Hi, we have an integrator who fits out harbour and reservoir operators. They want a small tethered underwater ROV with an open protective frame, for looking at quay walls, gates and intakes, and would take ten a year. Each one goes to a single customer's site, so they'll fit that site's tool and shift lights and sensors about in their own workshop, with hand tools and no drilling. They also want to change a thruster or reach the electronics without taking the frame apart.

It works down to 50 m on a 50 m tether, in salt or fresh water, with sand about. Keep it inside 900 x 700 x 500 mm without the tether, and under 30 kg so that two people can carry it. It should push 75 N ahead, 30 N sideways and 40 N up or down, steadily. The pilot needs to look anywhere from 60 degrees down to straight up, and wants a fixed second view ahead and down, plus lights. It carries their imaging sonar (125 x 122 x 62 mm, 980 g, 24 V, M5 threads in its sides) and a tool of up to 1 kg in water, on two M6 bolts 80 mm apart. Tools get bumped, so allow 100 N at that mount.

No more than 60 V DC in the tether. If the signal or the power goes, the propellers must stop and it must float up by itself. People will haul it up the quay by its tether, scrape it along concrete and lean on it with 100 N. I'd like to see 9,000 euros a unit in parts and workshop hours, without the sonar, and no big spend before the first one sells.

---

**What the quay and 50 metres ask**

At 50 m the water presses with 0.5 MPa. On land the loads are the vehicle's own weight on its tether (25 kg, so 250 N), a 100 N hand, and 100 N at the tool. The integrator rearranges every unit, so the frame has to accept brackets anywhere. At ten a year, no piece can carry the price of a mould.

**The housing is also the float**

The control electronics, motor drivers and converters go into one aluminium barrel, 210 mm outside, 202 mm inside and 464 mm long. It displaces 16 litres, sits high in the frame, and rights the vehicle without foam. A 150 mm barrel of that length displaces 8.2 litres. Foam would have to make up most of the difference, and six motor drivers at 28 mm pitch would no longer lie side by side.

Hoop stress is 0.5 x 105 / 4 = 13 MPa. Buckling decides more: 2.42 E (t/D)^2.5 / [0.92 (L/D - 0.45 √(t/D))] gives about 4 MPa, eight times the working pressure.

Each end slides in on two O-rings and is drawn home by a threaded ring nut. Water pressure then holds it shut. The bow has an acrylic dome of 80 mm radius and 6 mm wall, at 0.5 x 80 / (2 x 6) = 3.3 MPa. It would buckle at about 0.365 E (t/R)² = 6 MPa. A flat window would be simpler, but can't give a view straight up.

**A cage that is also the mounting rail**

The frame is welded from 22 x 2 mm aluminium tube, 760 x 470 x 385 mm between centres. Bolted plastic plates would be cheap too, but each new lamp position would mean drilling. On one tube size, split clamps and U-bolts fit any straight run.

Bowed side guards reach 313 mm from the centreline, and the level thrusters' ducts 261 mm, so the guard meets the quay first. Polyethylene pads take the scraping below. The tubes are drilled and flood.

The barrel hangs by two webbing straps from two clamped carrier tubes. Take a 100 N hand on one end of the barrel, 73 mm beyond the carrier and in line with one of its hangers. That hanger then takes 27 N of housing and 123 N of the hand, its neighbour 27 N. At 151 mm from the rail that is 17 N m, or 29 MPa in the tube. Pegs on the saddles keep the barrel from sliding in its straps when the vehicle hangs by its tether.

The tether's carabiner goes round the stern top cross tube, 34 mm from the rail. There 250 N gives at most 8.5 N m, or 19 MPa across the drain holes at that place. A welded eye stops it sliding along.

**Six thrusters, the level four toed in by 23 degrees**

Four level thrusters give surge, sway and yaw, and two upright ones give heave. I estimate 23 to 28 N steady from each. At 23 degrees, four give 4 x 23 x cos 23° = 85 N ahead and 36 N sideways. At 45 degrees both would be 65 N, short of the 75 N wanted ahead. The lift pair gives 46 N.

**A small motor for a slow propeller**

The 96 mm propeller turns at up to 3,000 rpm and takes 0.25 N m steadily, with peaks of 0.45 N m. Driven directly, with 0.04 N m of seal drag, an 18 x 28 mm rotor would work at 20 kPa of air-gap shear. I allow about 7 kPa for steady running.

So the motor runs at 12,000 rpm through a bought 4:1 planetary set. Its 120 W is 0.095 N m, and 0.095 x 4 x 0.9 - 0.04 leaves 0.30 N m at the propeller. The shear falls to 5.7 kPa. The gear set is rated at 0.6 N m. Drivers cut back from peak current after 30 s.

The propeller shaft's two bearings are only 7.25 mm apart, with the blades 27 mm beyond, so a side load on the blades reaches the nose bearing nearly five times over. That keeps the thruster short, but the bearing's life has still to be worked out, and the two set further apart if it falls short.

Two lip seals with grease between them, and a V-ring against sand, guard the shaft. Two clamped arms hold each duct. A 60 N thrust 68 mm from the tube tries to turn it with 4.1 N m. At 1 kN a bolt and friction of 0.15, the two clamps hold 13 N m.

**Eyes, tool and trim**

A geared servo tilts the pilot camera 90 degrees each way about the dome's centre, which stands 6 mm ahead of the ring nut. It is rated 0.35 N m, and the camera needs less than 0.01 N m. A sealed second camera is clamped low in the bow, looking 35 degrees down, and two lamps hang just inside the top rails.

Sonar and tool share a steel arm across two cross tubes. With 100 N at its front face, 88 mm ahead of the first tube, the 20 x 5 mm spine sees 7.5 N m, or 90 MPa, and its S235 steel yields at 235 MPa. Six steel plates fill the tool mount when it is empty. They weigh 10.4 N in water, close to the tool's 9.8 N, so the lift hardly changes. But a tool centred 100 mm out sits 82 mm further forward than the plates. Against an estimated righting moment of 250 N x 40 mm, it dips the bow by up to 5 degrees. Three more plates near the middle set the lift, and steel bars on the skids keep the weight low.

**Power and leads**

The full load is 850 W. Sent down at 24 V, that is 35 A, and the tether's 0.7 ohm would lose 25 V, more than the supply. At 48 V it is 18 A and loses 13 V, so 60 V ashore leaves about 47 V, and the converters work from 36 V. The 48 to 24 V converter is bolted to the inside of the stern cap, which passes its 70 W to the water. A separate 12 V converter keeps control and video alive if the thruster bus trips.

All plugs sit on the stern cap. Thruster, lamp, camera and sonar plugs have 3, 2, 4 and 6 pins, so none fits another service's socket. Leads are tied under the barrel, clear of the propellers.

**Making ten a year**

The cost aim settles the processes. Sixty ducts a year are turned from acetal tube, and sixty propellers are sintered from nylon powder, where a mould would need thousands. Brackets are laser-cut and folded. Clamps are milled from flat bar. Barrel and caps are turned, with the barrel's threaded collars left in the thick tube. Motors, gears, bearings, seals, connectors, converters and dome are bought.

**Building it and opening it**

The cage is welded and coated, then carriers and lift thrusters are clamped on. The housing is closed on the bench and slid in from the bow. After strapping come the sonar arm, low camera, lamps, level thrusters and leads.

For service, the plugs and stern ring nut come off and the stern cap draws out with the whole electronics tray, while the barrel stays strapped. A flat on the cap's flange passes 4 mm under the top cross tube. The ring nut stands 6 mm too high to pass there, so it has to be lowered once it is off its thread. A thruster needs four clamp bolts, one plug and a few cable ties. A lift thruster must first be swung outward round its rail, since the barrel leaves no room to draw it straight inward.

**Check against the brief**

- Size: met, about 810 x 626 x 436 mm without the tether.
- Mass: met by estimate, 25 kg.
- Depth of 50 m: met for the barrel's and dome's strength. The stern cap and the flat windows have yet to be worked out. All seals are to be tested under pressure.
- Tether of 50 m: met in length. Work at 50 m depth on it: missed, since it leaves none to work sideways or to climb the quay, so from there the vehicle stops short of 50 m. Would you take 60 m instead, which still leaves about 44 V at full load? The height of your quays and the reach you want sideways at full depth have yet to settle the length. The model doesn't have this longer tether yet.
- Push of 75, 30 and 40 N: to be tested. Estimates are 85, 36 and 46 N, but going ahead or sideways runs two propellers in reverse, and going up both lift propellers. Thrust in reverse has to be worked out first.
- Pilot's view: met. The sonar hides what lies steeper than 70 degrees down.
- Second view and lights: met.
- Sonar and tool mounts: met. The arm bears 100 N at 90 MPa. Trim with a long tool is to be tested.
- Tether voltage: met if the surface supply is limited to 60 V. Full load needs nearly all of that.
- Loss of signal or power: propellers stop one second after commands cease, and when the supply is cut. Floating up is to be tested. I estimate only 2.5 N of lift in the sea and 1 N in fresh water, there with the three middle plates off. That is within the error of a 25 kg estimate, so weight and volume must be worked out before release, and ballast cut if needed.
- Hauling and leaning: met for steady loads, 19 and 29 MPa where welded 6063-T6 yields at about 65 MPa. Jerks on the tether are to be tested. It hangs askew, from one stern corner.
- Scraping: guards and pads take it; wear is to be tested.
- Salt water and sand: not shown. The anode reaches only the housing, so the bare aluminium motor cans, with their stainless struts, need anodes of their own. Seal wear in sand is to be tested.
- Rearranging and service with hand tools: met, with a pin spanner for the ring nuts.
- 9,000 euros: not costed. Parts and hours have to be priced before release. Mould-free pieces, bought drives and a vehicle without foam serve it.

Two more weak spots remain. One leak in the housing reaches every board inside, so a humidity sensor watches for it. Brass connectors sit in aluminium, so the zinc anode must be kept fresh.

design.py (build123d, millimetres) builds the pieces and their assembly, and ends with product, the parts list, where each made piece names the folder of its shop programs. Its other words: bodies: what moves as one, the first standing still; joins: how the copies of a body hold; joints: a tree, each at 0 in the pose drawn; couples: gears, screws, belts and cables; cables: drawn only; order: each copy with the way it comes from, and how far; show: about six seconds of the product at work; slack: loose by nature, but captive; carries: the load of its use; yearly: how many are made in a year; spec: the ratings, loads, sizes and flows of such a product; drives: what moves each axis; tools: tool points with their payload; balances: it walks, flies, swims or balances; unit: two parts of one bought reducer or screw. Part 1 of 4:

FILE: design.py
"""Tethered six-thruster ROV: one pressure housing strapped into a welded, free-flooding tube cage.
The bow is at -x, the stern with the plugs at +x."""

from math import acos, atan, atan2, cos, degrees, hypot, pi, radians, sin, sqrt, tan

from build123d import *


# ---------------------------------------------------------------- screw threads
PITCH = {2: 0.4, 2.5: 0.45, 3: 0.5, 4: 0.7, 5: 0.8, 6: 1}
CLEAR = {2: 2.4, 2.5: 2.7, 3: 3.4, 4: 4.5, 5: 5.5, 6: 6.6}
FINE = 1.5  # pitch of the glands, bulkhead connectors and caps
WASHER_T = 1.6  # ISO 7089 and ISO 7093, M6
RUN_ON = 3  # pitches that a blind hole is drilled past its thread

# ---------------------------------------------------------------- cage
TUBE_D, TUBE_WALL = 22, 2
TUBE_R = TUBE_D / 2
CAGE_L, CAGE_W, CAGE_H = 760, 470, 385  # between tube centres
SIDE_Y = CAGE_W / 2
SKID_Z = 25
RAIL_Z = SKID_Z + CAGE_H
LOOP_R, LOOP_GAP = 95, 0.4  # the gap is the root of the closing butt weld
GUARD_X, GUARD_OUT, GUARD_SLOPE, GUARD_R = 225, 67, 45, 66
COPE_BACK = 7  # a coped tube is sawn this far short of the other tube's centre
BOW_CROSS_X, MID_CROSS_X, TOP_CROSS_X = -216, -30, 275
FLOOD_D, FLOOD_X, FLOOD_IN = 3.5, 252, 34  # holes that let the tubes fill and drain
PAD_XS, PAD_L, PAD_W, PAD_H, PAD_CORNER = (-148, 170), 88, 28, 19, 4
PAD_SCREW_PITCH, PAD_SEAT, PAD_PILOT_D, PAD_COUNTERBORE_D = 56, 6, 3.4, 9
BALLAST_SIZE, BALLAST_R, BALLAST_X, BALLAST_RISE = 20, 60, -222, 18
BALLAST_FORE, BALLAST_AFT = 62, 108  # its reach each way from the crest
BALLAST_HOLE_D, BALLAST_HOLE_IN = 6, 12
BALLAST_TIE_XS = (-252, -198, PAD_XS[0])
PAD_SLOT_W, PAD_SLOT_Z = 8, 12  # lets a tie pass under the skid
TIE_W, TIE_T = 4.8, 1.3

# ---------------------------------------------------------------- split clamps: the tube along z, the cap toward +y
CLAMP_L, CLAMP_T, CLAMP_GAP = 46, 12, 1
CLAMP_EAR, CLAMP_ARCH_R, CLAMP_BACK, CLAMP_FILLET = 8, 15, 18, 3.5
CLAMP_BOLT_X, CLAMP_TAP = 18, 10
BLOCK_W, BLOCK_FLANGE, BLOCK_CORNER = 28, 6, 8  # the flange that a carrier tube is welded to
CARRIER_PLAY = 0.05  # at each end; the rails spring by the millimetre that welding may leave
CARRIER_L = CAGE_W - 2 * (CLAMP_BACK + CARRIER_PLAY)

# ---------------------------------------------------------------- housing; profiles are (diameter, z) or (diameter, z, arc radius)
HULL_X, HULL_Z = -30, 288
BARREL_D, BARREL_BORE, BARREL_L = 210, 202, 464  # bored right through, H8 at the ends
BARREL_R, BARREL_END = BARREL_D / 2, BARREL_L / 2
COLLAR_D, COLLAR_L, COLLAR_PITCH, COLLAR_CHAMFER = 226, 22, 2, 1.5  # M226x2, chamfered to its root at both ends
COLLAR_ALLOWANCE = 0.3  # the barrel's thread is cut so much under; 20 um of anodising on it and the nut take 0.08 and leave 0.22 of play
SEAL_MOUTH_D, SEAL_MOUTH_L = 205, 4  # the O-rings' lead-in
COLLAR_Z, COLLAR_FACE_D = BARREL_END - COLLAR_L, COLLAR_D - 2 * COLLAR_CHAMFER
BARREL_OUTSIDE = [
    (BARREL_D, 0), (BARREL_D, COLLAR_Z), (COLLAR_FACE_D, COLLAR_Z), (COLLAR_D, COLLAR_Z + COLLAR_CHAMFER), (COLLAR_D, BARREL_END - COLLAR_CHAMFER),
    (COLLAR_FACE_D, BARREL_END),
]
BARREL_INSIDE = [(BARREL_BORE, 0), (BARREL_BORE, BARREL_END - SEAL_MOUTH_L), (SEAL_MOUTH_D, BARREL_END)]
HULL_RING_BORE, HULL_CORD, SPIGOT_D, SPIGOT_L, SPIGOT_BORE = 192, 3.5, BARREL_BORE - 0.15, 22, 172  # the rings are stretched by 2.3%
HULL_GROOVE_D, HULL_GROOVE_W, HULL_GROOVES = 196.4, 4.7, (-12.5, -6)  # the nut has two turns of thread before a ring meets the bore
FLANGE_D, FLANGE_T, FLANGE_FLAT = 221, 11, 107  # the flat lets the stern cap pass under the top cross tube
JACK_R, JACK_ANGLES = 106.5, (60, 180, 300)  # M4 screws in these holes push a flange off the barrel
KEY_ANGLE, KEY_D, KEY_L, KEY_HOLE_D, KEY_HOLE_L = 150, 4, 26, 4.2, 16  # enters the barrel before the O-rings do
SPIGOT = [(SPIGOT_D - 1.4, -SPIGOT_L), (SPIGOT_D, -SPIGOT_L + 2), (SPIGOT_D, 0), (FLANGE_D, 0)]
CAP_D, CAP_FACE, CAP_WALL, CROWN_D, CROWN_TOP_D, CROWN_Z = 184, 30, 10, 116, 36, 48
STERN_CAP_OUTSIDE = [*SPIGOT, (FLANGE_D, FLANGE_T), (CAP_D, FLANGE_T), (CAP_D, CAP_FACE - 1), (CAP_D - 2, CAP_FACE), (CROWN_D, CAP_FACE), (CROWN_TOP_D, CROWN_Z, 90)]
PORT_D, TETHER_PORT_D, PORT_R = 12, 16, 74
CAP_FLOOR, VENT_WAY = CAP_FACE - CAP_WALL, (38, 8, 1.5)  # the converter's seat, and the reach, width and depth of the airway under it
STERN_CAP_INSIDE = [(SPIGOT_BORE + 1, -SPIGOT_L), (SPIGOT_BORE, -SPIGOT_L + 0.5), (SPIGOT_BORE, CAP_FLOOR), (PORT_D, CAP_FLOOR), (PORT_D, CROWN_Z)]
ANODE_D, ANODE_T, ANODE_R, ANODE_ANGLE, ANODE_Z, ANODE_TAP = 25, 10, 42, 135, 34, 7.2
PORT_NAMES = ("near lift", "near bow", "near stern", "far lift", "far bow", "far stern", "far lamp", "near lamp", "tether", "low camera", "sonar")
PORT_ANGLES = {name: -20 + 27 * k for k, name in enumerate((*PORT_NAMES, "tool", "depth"))}  # from the top, over the far side
THRUST_D, THRUST_BORE, THRUST_L, THRUST_FLANGE = 204, CAP_D + 0.6, 21, 3
THRUST_OUTSIDE = [(FLANGE_D, 0), (FLANGE_D, THRUST_FLANGE), (THRUST_D, THRUST_FLANGE), (THRUST_D, THRUST_L - 3), (THRUST_D - 6, THRUST_L, 3)]
THRUST_INSIDE = [(THRUST_BORE + 1, 0), (THRUST_BORE, 0.5), (THRUST_BORE, THRUST_L)]
THRUST_FLUTES = dict(count=72, d=4, r=THRUST_D / 2 + 0.8, top=THRUST_L, depth=11)
# The pilot camera's dome is screwed to its seat; its centre stands clear of the ring nut, so that the camera sees straight up
DOME_R, DOME_WALL, DOME_FLANGE_D, DOME_FLANGE_T, DOME_SKIRT = 80, 6, 200, 6, 6
DOME_RING_T, DOME_RING_BORE, DOME_SCREW_R, DOME_SCREW_COUNT, DOME_TAP = 4, 2 * DOME_R + 1, 94, 8, 7
SEAT_T, SEAT_BORE, SEAT_RECESS_D, DOME_FACE = FLANGE_T + THRUST_FLANGE, 2 * (DOME_R - DOME_WALL), DOME_FLANGE_D + 0.4, 12
SEAT_HOLLOW_D, SEAT_STEP_D, SEAT_STEP = 184, 164, 6
DOME_Z = DOME_FACE + DOME_FLANGE_T + DOME_SKIRT
DOME_SEAT_OUTSIDE = [*SPIGOT, (FLANGE_D, SEAT_T)]
DOME_SEAT_INSIDE = [(SEAT_HOLLOW_D + 1, -SPIGOT_L), (SEAT_HOLLOW_D, -SPIGOT_L + 0.5), (SEAT_HOLLOW_D, -2), (SEAT_STEP_D, SEAT_STEP), (SEAT_BORE, SEAT_STEP)]
DOME_SEAT_RECESS = [(SEAT_BORE, DOME_FACE), (SEAT_RECESS_D, DOME_FACE), (SEAT_RECESS_D, SEAT_T - 0.5), (SEAT_RECESS_D + 1, SEAT_T)]
FACE_CORD, FACE_GROOVE_W, FACE_GROOVE_DEPTH, FACE_GROOVE_DS = 2.5, 3.4, 2, (157.5, 172.5)
NUT_D, NUT_L, NUT_LIP, NUT_THREAD_L, NUT_RELIEF_W = 234, 34, 4, 14, 7
NUT_BORE = COLLAR_D - 2.2
NUT_OUTSIDE = [(NUT_D - 2, 0), (NUT_D, 1), (NUT_D, NUT_L - 3), (NUT_D - 6, NUT_L, 3)]
NUT_INSIDE = [
    (COLLAR_D, 0), (COLLAR_D, NUT_THREAD_L), (NUT_BORE, NUT_THREAD_L), (NUT_BORE, NUT_L - NUT_LIP), (THRUST_D + 0.6, NUT_L - NUT_LIP),
    (THRUST_D + 0.6, NUT_L),
]
NUT_RELIEF = (COLLAR_D + 0.4, NUT_THREAD_L, NUT_THREAD_L + NUT_RELIEF_W)
NUT_FLUTES = dict(count=80, d=5, r=NUT_D / 2 + 1, top=NUT_L, depth=12)
NUT_HOLE_D, NUT_HOLE_COUNT, BOW_NUT_TURN = 4, 4, -20  # for a pin spanner
NUT_Z = SEAT_T + NUT_LIP - NUT_L
CONNECTOR_NOSE_D, CONNECTOR_HEX_H, CONNECTOR_NOSE_L, CONNECTOR_STEM_L = 14, 10, 12, 16
TETHER_NOSE_D, PLUG_L, TETHER_PLUG_L, PLUG_WALL = 20, 66, 115, 1
TETHER_PLUG_R = TETHER_NOSE_D / 2 + PLUG_WALL
CONTACT_D, CONTACT_L = 1.5, 6
CONTACTS = {"thruster": (3, 7), "lamp": (2, 5), "low camera": (4, 9), "sonar": (6, 10)}  # pins and their circle: no plug enters another service's socket
DIMPLE_D, DIMPLE_DEPTH, PEG_TIP_D, PEG_H, PEG_SLOPE = 10, 1.2, 7.2, 1, 50  # the saddles' pegs set the barrel upright
BANDS = {  # cable ties in a chain: x, and the angles of the heads
    "First": (-121, (-12, 22)), "Second": (-111, (-17, 33)), "Third": (-27, (-17, 35)), "Fourth": (92, (-72, -16, 24)), "Fifth": (162, (-70, 5, 32)),
}
LANES = {  # the cables that the bands tie to the barrel: diameter, angle, and the x from which they lie on it
    "far stern": (6, 126.5, 138), "far bow": (6, 130, -60), "far lift": (6, 133.5, 60), "far lamp": (4, 137, -150),
    "near lamp": (4, 216, -150), "low camera": (6, 219.5, -60), "sonar": (6, 223, -75), "near lift": (6, 226.5, 60), "near bow": (6, 230, -60),
    "near stern": (6, 233.5, 138),
}
LANE_R, LANE_END, LANE_RISE, OVER_NUT_R = BARREL_R + 8, 173, 12, NUT_D / 2 + 7  # over the cables; where and how they rise to clear the ring nut
PAST_NUT_X, LOOM_X, LOOM_FAN = 228, 318, ((-46, 20), (-12, 0), (6, 0))  # the cables close in on the loom tie: how far astern of it, and how far off the plug
LOOM = {"far bow": 120, "far lift": 146, "near lift": 231, "near bow": 256, "near stern": 281}  # the cables tied to the tether plug, and their angles on it

# ---------------------------------------------------------------- straps and their hangers
STRAP_PITCH, STRAP_W, STRAP_T = 318, 20, 1.5
CARRIER_XS = (HULL_X - STRAP_PITCH / 2, HULL_X + STRAP_PITCH / 2)
LUG_Y, LUG_DROP = 84, 39  # the saddle's pivot, from the carrier's middle
LUG_T, LUG_GAP, LUG_L, LUG_NOSE_R = 3, 24, 44, 8
LUG_H = LUG_DROP - TUBE_R
PIVOT_Z = RAIL_Z - LUG_DROP
PIVOT_R, PIVOT_ANGLE = hypot(LUG_Y, PIVOT_Z - HULL_Z), degrees(atan2(LUG_Y, PIVOT_Z - HULL_Z))
SADDLE_W, SADDLE_FOOT_W, SADDLE_FOOT_T, SADDLE_SPAN, SADDLE_CROWN_R = LUG_GAP - 0.8, 38, 3.5, 30, 8
SADDLE_HOLE_D, BUCKLE_ANGLE = 6.4, -88
CARABINER_L, CARABINER_ROD, CARABINER_RS, GATE_X, GATE_L = 84, 8, (24, 12), 36, 32
CARABINER_Y, EYE_T, EYE_W, EYE_DEPTH, EYE_LEG = 34 - SIDE_Y, 4, 18, 21, 8
LEAD_D, LEAD_TIE_YS, LEAD_LEAN = 14, (-122, -52, 20, 110, 155), -35  # the tether's lead lies on the aft carrier
TETHER_D, TETHER_TIE_Y, RAIL_TIE_X, RAIL_TIE_DIP = 8, -182, 244, 45  # and is tied inboard of the far rail
GRIP_D, GRIP_TOP, GRIP_BEND, GRIP_END, FERRULE_END = 15, (406, -203, 312), (440, 96, 9), (393, 158, 9), (385, -202, 368)
MARKER_D, MARKER_L, MARKER_AFT = GRIP_D, 32, 10  # the white sleeve on the lead, astern of its plug
FLOAT_D, FLOAT_L, FLOAT_END_D, FLOAT_ARC_R, FLOAT_PITCH, FLOAT_AT = 50, 80, 24, 68, 2000, (-10, 350)  # the first of the tether's floats

# ---------------------------------------------------------------- thruster: z along the shaft toward the cone, x toward its cage tube
TOE, LEVEL_Z, LIFT_X = 23, 224, -18  # the level thrusters turn in toward the ends by TOE
MOUNT_OUT, MOUNT_AFT = 68, 60  # the cage tube, from the duct's middle
DUCT_D, DUCT_BORE, DUCT_L = 116, 99, 66
DUCT_R, DUCT_END = DUCT_D / 2, DUCT_L / 2
DUCT_OUTSIDE = [(DUCT_D - 5, -DUCT_END), (DUCT_D, -DUCT_END + 2.5, 2.5), (DUCT_D, DUCT_END - 8), (DUCT_D - 3, DUCT_END)]
DUCT_INSIDE = [(DUCT_D - 8, -DUCT_END), (DUCT_BORE, -DUCT_END + 9, 11.5), (DUCT_BORE, DUCT_END - 10), (DUCT_BORE + 6, DUCT_END)]
STRUT_Z, STRUT_ANGLES, STRUT_D, STRUT_END_R = -19, (0, 120, 240), 7, 51
STRUT_STUD_L, STRUT_HEX, STRUT_HEX_L, STRUT_TAP = 8, 8, 5, 8
SHOULDER_D, SHOULDER_L, SHOULDER_THREAD_L = 5, 4, 6  # the strut screw tightens on the strut, so no preload rests on the acetal
STRUT_SEAT_R, STRUT_COUNTERBORE_D, STRUT_HOLE_D, STRUT_FLAT_D = STRUT_END_R + SHOULDER_L, 9, SHOULDER_D + 0.1, STRUT_D + 0.5
LAND_R, LAND_W, LAND_CORNER, LAND_END = STRUT_END_R + 0.1, 16, 3, STRUT_Z + 5  # flat ways from the duct's inlet, up which the struts slide
CAN_D, CAN_BORE, CAN_FRONT, CAN_BACK, CAN_TAIL = 40, 34, -12, -76, -93
CAN_THREAD_D, CAN_LAND_L, CAN_RELIEF_W, CAN_FLAT = 32, 7, 2.5, 0.4
STRUT_L = STRUT_END_R - CAN_D / 2 + CAN_FLAT
STRUT_OUTSIDE = [(3.2, -STRUT_STUD_L), (4, 0.4 - STRUT_STUD_L), (4, 0), (STRUT_D, 0), (STRUT_D, STRUT_L - STRUT_HEX_L)]
CAN_SPIGOT_D, CAN_GROOVE_D, CAN_GROOVE_W, CAN_CORD = CAN_BORE - 0.05, 31.6, 2.1, 1.5
CAN_MOUTH_D, CAN_MOUTH_Z, NOSE_PILOT_D = 35, -23, 34.9  # the wider mouth lets the O-rings pass the strut holes uncut
BEARING_BORE, BEARING_D, BEARING_W, BEARING_RELIEF_D = 8, 16, 5, 13  # 688
REAR_BEARING_Z, FRONT_BEARING_Z = -80, -28  # the rotor's rear one slides in an H7 seat; its front one and the propeller shaft's are bonded; journals k5
NOSE_BEARING_D, NOSE_BEARING_W, NOSE_BEARING_Z = 12, 3.5, -20  # SMR128, the propeller shaft's second bearing, bonded
BOND_GAP, SEAT_GAP = 0.05, 0.02  # on the diameter, for retaining compound: at the motor, and at the bearings
WAVE_D, WAVE_BORE, WAVE_L, WAVE_FREE_L = 15.8, 11.3, 1.6, 2.3  # preloads the bearings with 45 N and takes up the lengths' errors
WAVE_Z, FRONT_SHOULDER = REAR_BEARING_Z - WAVE_L, FRONT_BEARING_Z + BEARING_W
STATOR_Z, STATOR_L, STATOR_BORE, ROTOR_D, ROTOR_L = -73.5, 32, 19, 18, 28
# A greased planetary gear set lies in the nose cap, dry behind both seals: the rotor turns the sun, the ring stands, the carrier turns the propeller
GEAR_MODULE, SUN_TEETH, RING_TEETH, PLANETS, GEAR_W, PROP_RPM = 0.4, 15, 45, 3, 4, 3000
GEAR_RATIO, SUN_D, GEAR_PITCH_D = 1 + RING_TEETH / SUN_TEETH, GEAR_MODULE * SUN_TEETH, GEAR_MODULE * RING_TEETH
GEAR_D, GEAR_FIT, GEAR_SIDE_GAP, MESH_GAP, GEAR_PRESS = 28, 0.03, 0.5, 0.1, 0.01
GEAR_SCREW_R, GEAR_SCREW_L, GEAR_TAP = 11.5, 14, 5  # M2, between the struts' studs, set with removable thread lock
SPIDER_D, SPIDER_T, SPIDER_HUB_D, SPIDER_HUB_L = 16, 2.5, 9.5, 1.5  # the planet carrier's plate and hub
SUN_BORE, SUN_FLAT, SPIDER_BORE, SPIDER_FLATS = 3, 1, 6, 4.5  # one flat in the sun, from its axis; two in the carrier, across them
RETAINER_L, RETAINER_LIP, RETAINER_BORE, RETAINER_PLAY = SPIDER_HUB_L + SPIDER_T, 1, 18, 0.1
TOOTH_RELIEF_D = 19.5  # a step in the retainer's face, in which the planets' teeth run clear
SHIELD_T, SHIELD_LIP, SHIELD_BOSS_D, SHIELD_BOSS_L = 2, 1, 18, 3
GEAR_FRONT = FRONT_BEARING_Z - RETAINER_L
SUN_Z = GEAR_FRONT - GEAR_W
SHIELD_Z = SUN_Z - GEAR_SIDE_GAP
NOSE_BACK, ROTOR_BEARING_Z = SHIELD_Z - SHIELD_T, SHIELD_Z - SHIELD_LIP - BEARING_W
SHIELD_BACK = NOSE_BACK - SHIELD_BOSS_L
RETAINER_OUTSIDE = [(GEAR_D - RETAINER_PLAY, GEAR_FRONT), (GEAR_D - RETAINER_PLAY, FRONT_BEARING_Z - 0.4), (GEAR_D - RETAINER_PLAY - 0.8, FRONT_BEARING_Z)]
RETAINER_INSIDE = [
    (TOOTH_RELIEF_D, GEAR_FRONT), (TOOTH_RELIEF_D, GEAR_FRONT + GEAR_SIDE_GAP), (RETAINER_BORE, GEAR_FRONT + GEAR_SIDE_GAP),
    (RETAINER_BORE, FRONT_BEARING_Z - RETAINER_LIP), (BEARING_RELIEF_D, FRONT_BEARING_Z - RETAINER_LIP), (BEARING_RELIEF_D, FRONT_BEARING_Z),
]
SHIELD_OUTSIDE = [
    (SHIELD_BOSS_D, SHIELD_BACK), (SHIELD_BOSS_D, NOSE_BACK), (GEAR_D - GEAR_FIT, NOSE_BACK), (GEAR_D - GEAR_FIT, SHIELD_Z - 0.3),
    (GEAR_D - GEAR_FIT - 0.6, SHIELD_Z),
]
SHIELD_INSIDE = [
    (BEARING_D + 0.6, SHIELD_BACK), (BEARING_D + SEAT_GAP, SHIELD_BACK + 0.3), (BEARING_D + SEAT_GAP, SHIELD_Z - SHIELD_LIP),
    (BEARING_RELIEF_D, SHIELD_Z - SHIELD_LIP), (BEARING_RELIEF_D, SHIELD_Z),
]
CAN_FLOOR, CAN_LAND_Z = REAR_BEARING_Z + BEARING_W, CAN_BACK - CAN_LAND_L
CAN_OUTSIDE = [
    (CAN_THREAD_D - 2, CAN_TAIL), (CAN_THREAD_D, CAN_TAIL + 1), (CAN_THREAD_D, CAN_LAND_Z), (CAN_SPIGOT_D - 0.6, CAN_LAND_Z),
    (CAN_SPIGOT_D, CAN_LAND_Z + 0.6), (CAN_SPIGOT_D, CAN_BACK), (CAN_D, CAN_BACK), (CAN_D, CAN_FRONT),
]
CAN_TAIL_INSIDE = [(26.6, CAN_TAIL), (26.6, CAN_LAND_Z), (BEARING_RELIEF_D, CAN_LAND_Z)]
CAN_INSIDE = [
    (BEARING_RELIEF_D, WAVE_Z), (BEARING_D, WAVE_Z), (BEARING_D, CAN_FLOOR - 0.3), (BEARING_D + 0.6, CAN_FLOOR), (CAN_BORE - 3, CAN_FLOOR),
    (CAN_BORE - 3, STATOR_Z), (CAN_BORE, STATOR_Z), (CAN_BORE, CAN_MOUTH_Z - 2), (CAN_MOUTH_D, CAN_MOUTH_Z), (CAN_MOUTH_D, CAN_FRONT - 1),
    (CAN_MOUTH_D + 0.6, CAN_FRONT),
]
CAN_GROOVE_Z, CAN_RELIEF = CAN_BACK - 3.5, (CAN_THREAD_D - 2.2, CAN_LAND_Z - CAN_RELIEF_W, CAN_LAND_Z)
WIRE_HOLE_D, WIRE_HOLE_R = 4, 11.2
TAIL_END, TAIL_TAPER, TAIL_END_D, GLAND_THREAD_L, GLAND_L = -108, 12, 27, 8, 22
TAIL_OUTSIDE = [(TAIL_END_D, TAIL_END), (CAN_D, TAIL_END + TAIL_TAPER), (CAN_D, CAN_BACK)]
TAIL_FLATS, TAIL_FLATS_END = 36, -91  # for a spanner
TAIL_BORE, TAIL_FLOOR = CAN_THREAD_D - 1.6, CAN_TAIL - 4
TAIL_INSIDE = [
    (PORT_D, TAIL_END), (PORT_D, TAIL_END + GLAND_THREAD_L), (22, TAIL_END + GLAND_THREAD_L), (TAIL_BORE, TAIL_FLOOR), (TAIL_BORE, CAN_TAIL),
    (CAN_THREAD_D, CAN_TAIL), (CAN_THREAD_D, CAN_LAND_Z - 0.5), (CAN_BORE, CAN_LAND_Z - 0.5), (CAN_BORE, CAN_BACK - 1), (CAN_BORE + 0.8, CAN_BACK),
]
TAIL_RELIEF = (CAN_THREAD_D + 0.4, TAIL_FLOOR, CAN_TAIL)
NOSE_END, HUB_D, NOSE_BORE, NOSE_GROOVES, NOSE_TAP = -3, 32, 9, (-33, -28.5), 7
NOSE_FACE_D = 38  # a VA-25 asks for 37
# Both seals go in from the water's side, and its pressure seats each on a shoulder: 165 N and 52 N at 50 m, under 1 MPa
SEAL_D, SEAL_W, INNER_SEAL_D, INNER_SEAL_W, GREASE_L = 22, 6, 14, 4, 2  # marine grease is packed between the two
SEAL_Z = NOSE_END - SEAL_W
INNER_SEAL_Z = SEAL_Z - GREASE_L - INNER_SEAL_W
NOSE_OUTSIDE = [
    (CAN_SPIGOT_D - 0.8, NOSE_BACK), (CAN_SPIGOT_D, NOSE_BACK + 0.8), (CAN_SPIGOT_D, CAN_MOUTH_Z), (NOSE_PILOT_D, CAN_MOUTH_Z + 1),
    (NOSE_PILOT_D, CAN_FRONT), (CAN_D, CAN_FRONT), (CAN_D, CAN_FRONT + 2), (NOSE_FACE_D, NOSE_END),
]
END_ROOM = 0.15  # takes up the lengths' errors, so that the retainer doesn't clamp the bearings through their balls
NOSE_STEP, NOSE_SHOULDER = FRONT_SHOULDER + END_ROOM, NOSE_BEARING_Z + NOSE_BEARING_W + 2 * END_ROOM
NOSE_GEAR_INSIDE = [(GEAR_D + 0.8, NOSE_BACK), (GEAR_D, NOSE_BACK + 0.4), (GEAR_D, FRONT_BEARING_Z)]
NOSE_BACK_INSIDE = [
    (BEARING_D + 0.6, FRONT_BEARING_Z), (BEARING_D + SEAT_GAP, FRONT_BEARING_Z + 0.3), (BEARING_D + SEAT_GAP, NOSE_STEP),
    (NOSE_BEARING_D + 1, NOSE_STEP), (NOSE_BEARING_D + SEAT_GAP, NOSE_STEP + 0.5), (NOSE_BEARING_D + SEAT_GAP, NOSE_SHOULDER), (NOSE_BORE, NOSE_SHOULDER),
]
NOSE_FRONT_INSIDE = [
    (NOSE_BORE, INNER_SEAL_Z), (INNER_SEAL_D, INNER_SEAL_Z), (INNER_SEAL_D, SEAL_Z - 0.8), (INNER_SEAL_D + 0.4, SEAL_Z), (SEAL_D, SEAL_Z),
    (SEAL_D, NOSE_END - 0.8), (SEAL_D + 0.6, NOSE_END),
]
SHAFT_D, SHAFT_BACK, SHAFT_END, SHAFT_TAP, PIN_D, PIN_L, PIN_Z = 9, GEAR_FRONT + GEAR_SIDE_GAP, 15, 8.2, 2, 16, 1
PIN_MOUTH_D = 2.8  # countersunk, so that the seals' lips pass the hole uncut
TRACK_D, TRACK_Z = BEARING_BORE - 0.04, NOSE_BEARING_Z + NOSE_BEARING_W + 1  # within the seals' 8 h11; the nose bearing passes over it freely
TRACK_CHROME = 0.04  # a side, on the finished track
SHAFT_OUTSIDE = [
    (SPIDER_BORE - 0.6, SHAFT_BACK), (SPIDER_BORE + GEAR_PRESS, SHAFT_BACK + 0.4), (SPIDER_BORE + GEAR_PRESS, FRONT_BEARING_Z),
    (BEARING_BORE - 0.6, FRONT_BEARING_Z), (BEARING_BORE, FRONT_BEARING_Z + 0.3), (BEARING_BORE, FRONT_SHOULDER), (SHAFT_D, FRONT_SHOULDER), (SHAFT_D, NOSE_BEARING_Z),
    (BEARING_BORE, NOSE_BEARING_Z), (BEARING_BORE, TRACK_Z - 0.5), (TRACK_D, TRACK_Z), (TRACK_D, SHAFT_END - 1.5), (BEARING_BORE - 1, SHAFT_END),
]
ROTOR_SHAFT_D, ROTOR_SHAFT_BACK, ROTOR_HOLLOW_D, ROTOR_HOLLOW_L = 10, REAR_BEARING_Z - 1, 5, 30  # drilled out for lightness
ROTOR_SHAFT_OUTSIDE = [
    (BEARING_BORE - 1, ROTOR_SHAFT_BACK), (BEARING_BORE, ROTOR_SHAFT_BACK + 0.5), (BEARING_BORE, CAN_FLOOR), (ROTOR_SHAFT_D, CAN_FLOOR),
    (ROTOR_SHAFT_D, ROTOR_BEARING_Z), (BEARING_BORE, ROTOR_BEARING_Z), (BEARING_BORE, SHIELD_Z - SHIELD_LIP), (SUN_BORE + 1.4, SUN_Z),
    (SUN_BORE + GEAR_PRESS, SUN_Z), (SUN_BORE + GEAR_PRESS, GEAR_FRONT - 0.4), (SUN_BORE - 0.6, GEAR_FRONT),
]
PROP_R, PROP_PITCH, BLADES, CONE_Z, CONE_END, CONE_END_D = DUCT_BORE / 2 - 1.5, 50, 3, 17, 48, 14
BLADE_Z, BLADE_SECTIONS = 9, ((11, 17, 4), (24, 24, 3.4), (36, 32, 2.8), (49, 34, 2.2))  # radius, chord, thickness
BLADE_EDGE, HUB_PLAY, CONE_SPIGOT_D, CONE_SPIGOT_L = 1, 0.3, 15.8, 2.5
VRING_SEAT_D, VRING_BORE, VRING_D, VRING_END = 25, 24.2, 33, NOSE_END + 6  # VA-25, as fitted
HUB_OUTSIDE = [(HUB_D, NOSE_END + 1), (HUB_D, CONE_Z), (CONE_SPIGOT_D, CONE_Z), (CONE_SPIGOT_D, CONE_Z + CONE_SPIGOT_L)]
CONE_OUTSIDE = [(HUB_D, CONE_Z), (HUB_D, CONE_Z + 6), (CONE_END_D, CONE_END, 120)]
CONE_INSIDE = [(CONE_SPIGOT_D + 0.4, CONE_Z), (CONE_SPIGOT_D + 0.4, CONE_Z + CONE_SPIGOT_L + 0.5), (CLEAR[4], CONE_Z + CONE_SPIGOT_L + 0.5), (CLEAR[4], CONE_END)]
ARM_ANGLE, ARM_T, ARM_LAND, ARM_SCREW_Z, ARM_RUN_OUT_R = 30, 4, 0.5, 20, 8
ARM_Y = DUCT_R * sin(radians(ARM_ANGLE))  # half the distance between a thruster's two clamps
ARM_SEAT = MOUNT_OUT - DUCT_R * cos(radians(ARM_ANGLE))  # from the tube's centre back to the duct
ARM_L = MOUNT_AFT + ARM_SCREW_Z + 8

# ---------------------------------------------------------------- lamps: z along the beam from the back, x upright
LAMP_W, LAMP_H, LAMP_L, LAMP_CORNER = 50, 46, 38, 5
LAMP_Y, LAMP_DROP = 179, 13  # the lamp's middle, below the rail's
LAMP_WELL_D, LAMP_WELL, LED_H = 30, 13, 11
LAMP_POT_W, LAMP_POT_H, LAMP_POT, LAMP_POT_R, LAMP_WIRE_D = 40, 30, 10, 4.5, 7
LAMP_CORD, LAMP_GROOVE_D, LAMP_GROOVE_W, LAMP_GROOVE_DEPTH = 2, 36, 2.7, 1.6
WINDOW_D, WINDOW_T, BEZEL_T, BEZEL_OVER, BEZEL_APERTURE = 42, 4, 7, 1, 32
BEZEL_GAP = 1  # the bezel bears on any window of ISO 7823-1 sheet, 3.2 to 4.8 thick
WINDOW_RECESS_D, WINDOW_RECESS = WINDOW_D + 0.8, WINDOW_T - BEZEL_GAP
BEZEL_SCREWS = [(x, y) for x in (-18, 18) for y in (-20, 20)]
LAMP_SCREW_Z, LAMP_SCREW_PITCH, LAMP_TAP = 17, 20, 9
BRACKET_T, LAMP_BRACKET_W, LAMP_BRACKET_OUT, LAMP_BRACKET_DROP = 3, 42, 19, 31
HOOK_D, HOOK_X, HOOK_LONG, HOOK_SHORT, HOOK_THREAD_END = 4, 16, 24, 18, 10
HOOK_R = TUBE_R + HOOK_D / 2

# ---------------------------------------------------------------- low camera (z along its view from the plate) and sonar
LOW_Y, LOW_SLOPE, LOW_REACH, LOW_CLAMP_PITCH, LOW_PLATE_W = -168, 55, 80, 44, 62
LOW_D, LOW_BORE, LOW_L, LOW_RIM_D, LOW_RIM_T, LOW_BOSS_D, LOW_BOSS_L, LOW_FLOOR = 60, 44, 54, 70, 10, 46, 16, -6
LOW_THREAD_L, LOW_SCREW_R, LOW_TAP = 12, 29, 6.2
LOW_RECESS_D, LOW_RECESS_Z = 34, 2 - LOW_BOSS_L  # the sunk back, in which the gland sits
LOW_OUTSIDE = [
    (LOW_BOSS_D - 4, -LOW_BOSS_L), (LOW_BOSS_D, -LOW_BOSS_L + 2), (LOW_BOSS_D, 0), (LOW_RIM_D, 0), (LOW_RIM_D, LOW_RIM_T), (LOW_D, LOW_RIM_T),
    (LOW_D, LOW_L - 1), (LOW_D - 2, LOW_L),
]
LOW_INSIDE = [(PORT_D, -LOW_BOSS_L), (PORT_D, LOW_FLOOR), (30, LOW_FLOOR), (30, LOW_RIM_T + 6), (LOW_BORE, LOW_RIM_T + 6), (LOW_BORE, LOW_L)]
LOW_RELIEF = (LOW_D - 2.2, LOW_L - LOW_THREAD_L - 3, LOW_L - LOW_THREAD_L)
LOW_FLUTES = dict(count=24, d=5, r=LOW_RIM_D / 2 + 1.3, top=LOW_RIM_T, depth=LOW_RIM_T)
LOW_GROOVE_D, PORT_PANE_D, PORT_PANE_T = 51, 57, 6
RING_D, RING_L, RING_LIP, RING_THREAD_L = 72, 20, 3, 11
RING_OUTSIDE = [(RING_D - 2, 0), (RING_D, 1), (RING_D, RING_L - 2), (RING_D - 4, RING_L)]
RING_INSIDE = [
    (LOW_D, 0), (LOW_D, RING_THREAD_L), (LOW_D - 1.6, RING_THREAD_L), (LOW_D - 1.6, RING_L - RING_LIP), (LOW_BORE + 2, RING_L - RING_LIP),
    (LOW_BORE + 2, RING_L),
]
RING_RELIEF = (LOW_D + 0.4, RING_THREAD_L, RING_THREAD_L + 3)
RING_FLUTES = dict(count=24, d=5, r=RING_D / 2 + 1, top=RING_L, depth=10)
SONAR_L, SONAR_W, SONAR_H, SONAR_X, SONAR_Z = 125, 122, 62, -274, 117
SONAR_CLAMP_PITCH, SONAR_ARM_R = 80, 9
SONAR_SCREWS = ((-276, 123), (-261, 103))  # x, z

# ---------------------------------------------------------------- trim under the sonar and the barrel, from the bow cross tube's middle
# The bow plates cancel the dome's lift and the low camera's list, and a tool takes their place. The middle plates lie by the
# centre of mass and set the lift alone: 2.5 N in the sea, 1 N without them in fresh water. All stay 12 inside the cage's outline.
TRIM_T, TRIM_REACH, TRIM_RISE, TRIM_CORNER, TRIM_SLOT_L = 5, 88, 41, 5, 7.5
TRIM_YS, TRIM_HEEL, SPINE_W, TRIM_SPAN = (-48, 80), 27, 20, MID_CROSS_X - BOW_CROSS_X
SPINE_Y = TRIM_YS[1] - SPINE_W / 2
PLATE_SIZE, PLATE_T, PLATE_BOLT_PITCH, BOW_PLATES, MIDDLE_PLATES = (110, 40), 6, 80, 6, 3
BOW_BOLT_L, MIDDLE_BOLT_L, TOOL_REACH = 55, 35, 100

# ---------------------------------------------------------------- inside the housing, from its middle
TRAY_T, TRAY_W, TRAY_TOP, TRAY_BOW, TRAY_STERN = 3, 180, -22, -198, BARREL_END - SPIGOT_L
TRAY_LIP, TRAY_R, BULKHEAD_SCREW_Y, BULKHEAD_SCREW_Z = -46, 97, 76, -38  # the lips stay well inside the bulkhead's rim
EAR_Y, EAR_Z, EAR_SCREW_R, EAR_SCREW_DIPS = 57, -74, 92, (34, 45)  # the stern lip's ears hang below the bow lip, where a straight driver reaches
TRAY_WINDOW, TRAY_WINDOW_R = (6, 26, 130), 8  # x, length, width
GROMMET_T, GROMMET_LIP = 1.2, 3
BULKHEAD_D, BULKHEAD_BORE, BULKHEAD_T = BARREL_BORE - 1, 158, 6
STANDOFF_D, STANDOFF_L, BOARD_T = 4.2, 10, 1.6
BOARD_Z = TRAY_TOP - TRAY_T + STANDOFF_L
DRIVER_X, DRIVER_PITCH, DRIVER_SIZE, DRIVER_HOLES, DRIVER_EAR = 150, 28, (44, 24, 12), 54, 2.5
DRIVER_YS = [(k - 2.5) * DRIVER_PITCH for k in range(6)]
POWER_X, POWER_SIZE, BOARD_EDGE, BOARD_HOLE_D = 71, (88, 170), 5, 3.2
POWER_PLUGS = {
    "in": (-34, -28), "signal": (-36, 20), "near lamp": (-36, 68), "far lamp": (-36, 56), "sonar": (-36, -56), "tool": (-36, -68),
} | {k: (34, (k - 2.5) * 24) for k in range(6)}
CONTROL_X, CONTROL_SIZE = -55, (80, 130)
CONTROL_PLUGS = {
    "supply": (32, 48), "servo": (8, 57), "modem": (-12, 57), "depth": (16, -57), "attitude": (-32, 44), "signal": (-18, 21.5), "computer": (-32, -34.75),
} | {k: (32, -48 + 16 * k) for k in range(6)}
COMPUTER_AT, COMPUTER_SIZE, COMPUTER_HOLES, COMPUTER_HOLES_OFF = (-135, -40), (85, 56), (58, 49), 10  # it lies across, with its jacks toward +y
MODEM_AT, MODEM_SIZE, MODEM_HOLES = (-60, 0), (66, 50), (58, 42)
ATTITUDE_AT, ATTITUDE_SIZE, ATTITUDE_HOLES = (-128, 70), (30, 26), (22, 18)
CONVERTER_SIZE, CONVERTER_HOLES, CONVERTER_EAR, CONVERTER_TAP = (117, 61, 20), (106.7, 50.8), 3.5, 5.3  # full brick
LOGIC_AT, LOGIC_SIZE, LOGIC_HOLES = (-135, -10), (60, 40, 15), 70  # it lies across, under the tray
TILT_X = -BARREL_END - DOME_Z
SERVO_SIZE, SERVO_HOLES, SERVO_OFFSET, SERVO_Y, SERVO_EAR_Y = (40, 37, 20), (48, 10), 10, 27, 37
SHEET_T, SERVO_BRACKET_X, SERVO_BRACKET_TOP, SERVO_FOOT_Y, SERVO_FOOT_XS = 2, (TILT_X - 21, -166), 16, 64, (-186, -173)
HORN_D, HORN_T, HORN_PITCH = 20, 4, 14
CAMERA_W, CAMERA_L, CAMERA_BACK, CAMERA_PITCH, CAMERA_TAP, CRADLE_W = 30, 16, 16, 20, 7.5, 30
CRADLE_Y = SERVO_Y - 2 - HORN_T


def corners(size, at=(0, 0), inset=0):
    """The four corners of a rectangle, moved in by inset."""
    return [(at[0] + i * (size[0] / 2 - inset), at[1] + j * (size[1] / 2 - inset)) for i in (-1, 1) for j in (-1, 1)]


def mouth(at, out):
    """The mouth of a hole, and the seat of its screw: z points out of the work."""
    return Plane(origin=at, z_dir=out).location


def polar(r, angle):
    return r * cos(radians(angle)), r * sin(radians(angle))


def radial(r, angle, z):
    return mouth((*polar(r, angle), z), (*polar(1, angle), 0))


GUARD_LEG = polar(1, GUARD_SLOPE)
GUARD_RISE = GUARD_OUT * tan(radians(GUARD_SLOPE))
GUARD_PATH = [
    (-COPE_BACK * GUARD_LEG[0], COPE_BACK * GUARD_LEG[1]), (-GUARD_OUT, GUARD_RISE), (-GUARD_OUT, CAGE_H - GUARD_RISE),
    (-COPE_BACK * GUARD_LEG[0], CAGE_H - COPE_BACK * GUARD_LEG[1]),
]
BALLAST_PATH = [(-BALLAST_FORE, 0), (0, BALLAST_RISE), (BALLAST_AFT, 0)]  # its underside
BALLAST_HOLES = [
    Pos(end * reach, 0, 0) * Rot(0, end * degrees(atan2(BALLAST_RISE, reach)), 0) * Pos(-end * BALLAST_HOLE_IN, 0, BALLAST_SIZE)
    for end, reach in ((-1, BALLAST_FORE), (1, BALLAST_AFT))
]
LOOP_FLOODS = [mouth((x, 0, z + TUBE_R), (0, 0, 1)) for x in (-FLOOD_X, FLOOD_X) for z in (0, CAGE_H)]
LOOP_PILOTS = [mouth((x + dx, 0, -TUBE_R), (0, 0, -1)) for x in PAD_XS for dx in (-PAD_SCREW_PITCH / 2, PAD_SCREW_PITCH / 2)]
GUARD_FLOODS = [Pos(0, 0, z) * Rot(-way * GUARD_SLOPE, 0, 0) * mouth((0, -FLOOD_IN, -way * TUBE_R), (0, 0, -way)) for z, way in ((0, 1), (CAGE_H, -1))]
CROSS_FLOODS = [mouth((0, y, TUBE_R), (0, 0, 1)) for y in (FLOOD_IN - SIDE_Y, SIDE_Y - FLOOD_IN)]
CLAMP_BOLTS = [mouth((x, CLAMP_EAR, 0), (0, 1, 0)) for x in (-CLAMP_BOLT_X, CLAMP_BOLT_X)]
CLAMP_TAPS = [mouth((x, -CLAMP_GAP / 2, 0), (0, 1, 0)) for x in (-CLAMP_BOLT_X, CLAMP_BOLT_X)]
ARM_NORMAL = Vector(0, *polar(1, ARM_ANGLE))
ARM_HOLES = {hand: [mouth(Vector(hand * (z - MOUNT_AFT), -ARM_SEAT, 0) + ARM_NORMAL * ARM_T, ARM_NORMAL) for z in (-ARM_SCREW_Z, ARM_SCREW_Z)] for hand in (1, -1)}
DUCT_TAPS = [radial(DUCT_R, angle, z) for angle in (-ARM_ANGLE, ARM_ANGLE) for z in (-ARM_SCREW_Z, ARM_SCREW_Z)]
DUCT_STRUTS, CAN_STRUTS, NOSE_STRUTS = ([radial(d / 2, angle, STRUT_Z) for angle in STRUT_ANGLES] for d in (DUCT_D, CAN_D, NOSE_PILOT_D))
GEAR_SCREWS = [polar(GEAR_SCREW_R, angle + 60) for angle in STRUT_ANGLES]
GEAR_TAPS, RETAINER_HOLES, SHIELD_HOLES = ([mouth((*at, z), (0, 0, -1)) for at in GEAR_SCREWS] for z in (FRONT_BEARING_Z, GEAR_FRONT, NOSE_BACK))
CAN_WIRE_HOLE = mouth((WIRE_HOLE_R, 0, CAN_LAND_Z), (0, 0, -1))
SHAFT_PIN_MOUTHS = [radial(TRACK_D / 2, angle, PIN_Z) for angle in (0, 180)]
DIMPLES = [radial(BARREL_R, angle, z) for angle in (-PIVOT_ANGLE, PIVOT_ANGLE) for z in (-STRAP_PITCH / 2, STRAP_PITCH / 2)]
NUT_HOLES = [radial(NUT_D / 2, 360 * k / NUT_HOLE_COUNT, NUT_THREAD_L + NUT_RELIEF_W / 2) for k in range(NUT_HOLE_COUNT)]
JACKS, KEY_AT, ANODE_AT = [polar(JACK_R, angle) for angle in JACK_ANGLES], polar(JACK_R, KEY_ANGLE), polar(ANODE_R, -ANODE_ANGLE)
DOME_SCREWS = [polar(DOME_SCREW_R, 360 * (k + 0.5) / DOME_SCREW_COUNT) for k in range(DOME_SCREW_COUNT)]
CAP_PORTS = {name: polar(PORT_R, -angle) for name, angle in PORT_ANGLES.items()}  # the cap's x is up
EAR_SCREWS = [polar(EAR_SCREW_R, side * (90 - dip) - 90) for side in (-1, 1) for dip in EAR_SCREW_DIPS]  # y, z
BULKHEAD_SCREWS = [(side * BULKHEAD_SCREW_Y, BULKHEAD_SCREW_Z) for side in (-1, 1)]
CAP_TRAY_TAPS = [mouth((z, y, -SPIGOT_L), (0, 0, -1)) for y, z in EAR_SCREWS]
CAP_CONVERTER_TAPS = [mouth((x, y, CAP_FLOOR), (0, 0, -1)) for y, x in corners(CONVERTER_HOLES)]

LAMP_TAPS = [mouth((x, LAMP_W / 2, LAMP_SCREW_Z), (0, 1, 0)) for x in (-LAMP_SCREW_PITCH / 2, LAMP_SCREW_PITCH / 2)]
LOW_SCREWS = [polar(LOW_SCREW_R, angle) for angle in (0, 90, 180, 270)]
FOOT_SCREWS = {pitch: corners((2 * CLAMP_BOLT_X, pitch)) for pitch in (LOW_CLAMP_PITCH, SONAR_CLAMP_PITCH)}
CONTROL_HOLES = corners(CONTROL_SIZE, inset=BOARD_EDGE)
POWER_HOLES = [*corners(POWER_SIZE, inset=BOARD_EDGE), (BOARD_EDGE - POWER_SIZE[0] / 2, 0), (POWER_SIZE[0] / 2 - BOARD_EDGE, 0)]
TOP_STANDOFFS = [*[(POWER_X + x, y) for x, y in POWER_HOLES], *[(CONTROL_X + x, y) for x, y in CONTROL_HOLES], *corners(ATTITUDE_HOLES, ATTITUDE_AT)]
COMPUTER_SCREWS = corners(COMPUTER_HOLES, (-COMPUTER_HOLES_OFF, 0))
COMPUTER_STANDOFFS, MODEM_STANDOFFS = [(COMPUTER_AT[0] - y, COMPUTER_AT[1] + x) for x, y in COMPUTER_SCREWS], corners(MODEM_HOLES, MODEM_AT)
DRIVER_SCREWS = [(DRIVER_X + dx, y) for y in DRIVER_YS for dx in (-DRIVER_HOLES / 2, DRIVER_HOLES / 2)]
LOGIC_SCREWS = [(LOGIC_AT[0], LOGIC_AT[1] + dy) for dy in (-LOGIC_HOLES / 2, LOGIC_HOLES / 2)]
SERVO_FOOT_SCREWS = [(x, SERVO_FOOT_Y - 8) for x in SERVO_FOOT_XS]
SERVO_SCREWS = corners(SERVO_HOLES, (TILT_X + SERVO_OFFSET, 0))


# ================================================================ sketches and features that several pieces share
def half_section(outside, inside=None):
    """The half section of a turned piece, from its profiles along z; arcs bulge out of the material, or into it if their radius is negative."""
    inside = inside or [(0, outside[0][1]), (0, outside[-1][1])]
    edges = []
    for points, way in ((outside, 1), (inside, -1)):
        for a, b in zip(points, points[1:]):
            start, end = Vector(a[0] / 2, 0, a[1]), Vector(b[0] / 2, 0, b[1])
            if len(b) == 2:
                edges.append(Edge.make_line(start, end))
            else:
                chord = end - start
                rise = Vector(chord.Z, 0, -chord.X).normalized() * way * b[2] * (1 - sqrt(1 - (chord.length / 2 / b[2]) ** 2))
                edges.append(Edge.make_three_point_arc(start, (start + end) / 2 + rise, end))
    for a, b in ((outside[0], inside[0]), (outside[-1], inside[-1])):
        if a[:2] != b[:2]:
            edges.append(Edge.make_line((a[0] / 2, 0, a[1]), (b[0] / 2, 0, b[1])))
    return Face(Wire.combine(edges)[0])


def strip(plane, points, thickness, radius):
    """The section of a folded sheet along its middle line, with that inside radius."""
    with BuildSketch(plane) as section:
        with BuildLine():
            FilletPolyline(*points, radius=radius + thickness / 2)
        trace(line_width=thickness)
    return section.sketch


def belt(plane, circles, grow=0):
    """What a band encloses that is drawn tight round circles (x, y, r), given anticlockwise."""
    runs = []
    for (x0, y0, r0), (x1, y1, r1) in zip(circles, [*circles[1:], circles[0]]):
        runs.append(degrees(atan2(y1 - y0, x1 - x0) - acos((r0 - r1) / hypot(x1 - x0, y1 - y0))))
    on = lambda circle, angle: Vector(circle[:2]) + Vector(polar(circle[2] + grow, angle))
    edges = []
    for k, circle in enumerate(circles):
        wrap = (runs[k] - runs[k - 1]) % 360
        edges.append(Edge.make_three_point_arc(on(circle, runs[k - 1]), on(circle, runs[k] - wrap / 2), on(circle, runs[k])))
        edges.append(Edge.make_line(on(circle, runs[k]), on(circles[(k + 1) % len(circles)], runs[k])))
    return plane * Face(Wire(edges))


UP, DOWN = (Align.CENTER, Align.CENTER, Align.MIN), (Align.CENTER, Align.CENTER, Align.MAX)


def bore(d, depth):
    Cylinder(d / 2, depth, align=DOWN, mode=Mode.SUBTRACT)


def tapped(d, depth):
    """A blind tapped hole, with the tap drill's run past the thread."""
    bore(d, depth)
    bore(d - PITCH[d], depth + RUN_ON * PITCH[d])


def countersink(d):
    Cone(0, d / 2, d / 2, align=DOWN, mode=Mode.SUBTRACT)


def groove(root_d, z0, z1, open_d):
    revolve(half_section([(max(root_d, open_d), z0), (max(root_d, open_d), z1)], [(min(root_d, open_d), z0), (min(root_d, open_d), z1)]), Axis.Z, mode=Mode.SUBTRACT)


def face_groove(d, width, depth, z):
    groove(d - width, z - depth, z, d + width)


def flutes(count, d, r, top, depth):
    """Finger grips round a rim."""
    with Locations((0, 0, top)), PolarLocations(r, count):
        bore(d, depth)


def tube_along(path):
    with BuildSketch(Plane(origin=path @ 0, z_dir=path % 0)) as section:
        Circle(TUBE_R)
        Circle(TUBE_R - TUBE_WALL, mode=Mode.SUBTRACT)
    return section.sketch


def hexagon(flats, z=0):
    with BuildSketch(Plane.XY.offset(z)) as section:
        RegularPolygon(flats / 2, 6, major_radius=False)
    return section.sketch


# ================================================================ cage
def make_side_loop():
    """Top rail, uprights and skid in one length of tube, closed under the middle cross tube."""
    x = CAGE_L / 2
    with BuildPart() as loop:
        with BuildLine(Plane.XZ) as path:
            FilletPolyline((MID_CROSS_X + LOOP_GAP / 2, 0), (x, 0), (x, CAGE_H), (-x, CAGE_H), (-x, 0), (MID_CROSS_X - LOOP_GAP / 2, 0), radius=LOOP_R)
        sweep(tube_along(path.wire()), path.wire())
        with Locations(*LOOP_FLOODS):
            bore(FLOOD_D, TUBE_D)
        with Locations(*LOOP_PILOTS):
            bore(PAD_PILOT_D, 2 * TUBE_WALL)
    return loop.part


def make_guard():
    """A bowed side strut that fends for a thruster; both ends are coped."""
    with BuildPart() as guard:
        with BuildLine(Plane.YZ) as path:
            FilletPolyline(*GUARD_PATH, radius=GUARD_R)
        sweep(tube_along(path.wire()), path.wire())
        with Locations((0, 0, 0), (0, 0, CAGE_H)):
            Cylinder(TUBE_R, 2 * TUBE_D, rotation=(0, 90, 0), mode=Mode.SUBTRACT)
        with Locations(*GUARD_FLOODS):
            bore(FLOOD_D, 2 * TUBE_WALL)
    return guard.part


def make_cross_tube():
    with BuildPart() as cross:
        with BuildSketch(Plane.XZ):
            Circle(TUBE_R)
            Circle(TUBE_R - TUBE_WALL, mode=Mode.SUBTRACT)
        extrude(amount=SIDE_Y - COPE_BACK, both=True)
        with Locations((0, -SIDE_Y, 0), (0, SIDE_Y, 0)):
            Cylinder(TUBE_R, 2 * TUBE_D, rotation=(0, 90, 0), mode=Mode.SUBTRACT)
        with Locations(*CROSS_FLOODS):
            bore(FLOOD_D, TUBE_D)
    return cross.part


def make_tether_eye():
    """Welded under the top cross tube, about its axis: the tube bears the carabiner's pull, and the eye keeps it from sliding along."""
    with BuildPart() as eye:
        with BuildSketch():
            length = 2 * (TUBE_R + EYE_DEPTH)
            SlotOverall(length + 2 * EYE_LEG, EYE_W + 2 * EYE_LEG, rotation=90)
            SlotOverall(length, EYE_W, rotation=90, mode=Mode.SUBTRACT)
            split(bisect_by=Plane.XZ.offset(TUBE_R))
        extrude(amount=EYE_T)
    return eye.part


def make_carrier_tube():
    with BuildPart() as carrier:
        with BuildSketch(Plane.XZ):
            Circle(TUBE_R)
            Circle(TUBE_R - TUBE_WALL, mode=Mode.SUBTRACT)
        extrude(amount=CARRIER_L / 2, both=True)
        with Locations(*CROSS_FLOODS):
            bore(FLOOD_D, TUBE_D)
    return carrier.part


def make_skid_pad():
    with BuildPart() as pad:
        with BuildSketch():
            RectangleRounded(PAD_L, PAD_W, PAD_CORNER)
        extrude(amount=PAD_H)
        with Locations((0, 0, SKID_Z)):
            Cylinder(TUBE_R, PAD_L, rotation=(0, 90, 0), mode=Mode.SUBTRACT)
        with Locations((0, 0, PAD_SLOT_Z)):
            Box(PAD_SLOT_W, PAD_W, PAD_H, align=UP, mode=Mode.SUBTRACT)
        with Locations(Plane.XY.rotated((180, 0, 0))), GridLocations(PAD_SCREW_PITCH, 0, 2, 1):
            bore(PAD_COUNTERBORE_D, PAD_SEAT)
            bore(CLEAR[4], PAD_H)
    return pad.part


def make_ballast_bar():
    with BuildPart() as bar:
        with BuildLine(Plane.XZ) as path:
            FilletPolyline(*BALLAST_PATH, radius=BALLAST_R - BALLAST_SIZE / 2)
        with BuildSketch(Plane(origin=path.wire() @ 0, x_dir=(0, 1, 0), z_dir=path.wire() % 0)):
            Rectangle(BALLAST_SIZE, BALLAST_SIZE, align=(Align.CENTER, Align.MIN))
        sweep(path=path.wire())
        with Locations(*BALLAST_HOLES):
            bore(BALLAST_HOLE_D, BALLAST_SIZE)
    return bar.part


# ================================================================ clamps
def clamp_half():
    """The outline of a clamp's flat-backed half."""
    with BuildSketch() as half:
        with Locations((0, -CLAMP_BACK)):
            Rectangle(CLAMP_L, CLAMP_BACK - CLAMP_GAP / 2, align=(Align.CENTER, Align.MIN))
        fillet(half.vertices().group_by(Axis.Y)[0], 2)
        Circle(TUBE_R, mode=Mode.SUBTRACT)
    return half.sketch


def clamp_cap_outline():
    with BuildSketch() as outline:
        Circle(CLAMP_ARCH_R)
        Rectangle(CLAMP_L, 2 * CLAMP_EAR)
        split(bisect_by=Plane.XZ.offset(-CLAMP_GAP / 2), keep=Keep.BOTTOM)
        shoulders = outline.vertices().filter_by(lambda v: abs(v.Y - CLAMP_EAR) < 0.01).sort_by(Axis.X)
        fillet(shoulders[1:3], CLAMP_FILLET)
        Circle(TUBE_R, mode=Mode.SUBTRACT)
    return outline.sketch


def make_clamp_cap():
    with BuildPart() as cap:
        extrude(clamp_cap_outline(), amount=CLAMP_T / 2, both=True)
        with Locations(*CLAMP_BOLTS):
            bore(CLEAR[4], CLAMP_EAR)
    return cap.part


def make_clamp_foot():
    """Tapped through: the cap's bolts come from one side, a bracket's screws from the other."""
    with BuildPart() as foot:
        extrude(clamp_half(), amount=CLAMP_T / 2, both=True)
        with Locations(*CLAMP_TAPS):
            bore(4, CLAMP_BACK)
    return foot.part


def make_carrier_block():
    with BuildPart() as block:
        extrude(clamp_half(), amount=BLOCK_W / 2, both=True)
        with Locations(*[(0, BLOCK_FLANGE - CLAMP_BACK, way * (CLAMP_T + BLOCK_W) / 2) for way in (-1, 1)]):
            Box(CLAMP_L, CLAMP_BACK, BLOCK_W, align=(Align.CENTER, Align.MIN, Align.CENTER), mode=Mode.SUBTRACT)
        with BuildSketch(Plane.XZ):
            RectangleRounded(CLAMP_L, BLOCK_W, BLOCK_CORNER)
        extrude(amount=CLAMP_BACK, mode=Mode.INTERSECT)
        with Locations(*CLAMP_TAPS):
            bore(4, CLAMP_TAP)
            bore(4 - PITCH[4], CLAMP_BACK)
    return block.part


ARM_SLOPE, ARM_FACE = tan(radians(ARM_ANGLE)), ARM_T / cos(radians(ARM_ANGLE)) - ARM_SEAT
ARM_INNER, ARM_OUTER = -ARM_SEAT - ARM_SLOPE * CLAMP_T / 2 + ARM_LAND, ARM_FACE + ARM_SLOPE * CLAMP_T / 2 - ARM_LAND
ARM_CONE_TIP = -CLAMP_T / 2 - 1  # the blade runs out into the clamp in a cone
ARM_CONE_AT = (-CLAMP_L / 2 - ARM_RUN_OUT_R, ARM_FACE - ARM_SLOPE * ARM_CONE_TIP)


def arm_outline():
    with BuildSketch() as outline:
        Polygon(
            (-ARM_L, ARM_INNER), (CLAMP_L / 2, ARM_INNER), (CLAMP_L / 2, -CLAMP_GAP / 2), (-CLAMP_L / 2, -CLAMP_GAP / 2), (-CLAMP_L / 2, ARM_OUTER),
            (-ARM_L, ARM_OUTER), align=None,
        )
        fillet(outline.vertices().sort_by_distance((-CLAMP_L / 2, ARM_OUTER, 0))[0], 5)
        Circle(TUBE_R, mode=Mode.SUBTRACT)
    return outline.sketch
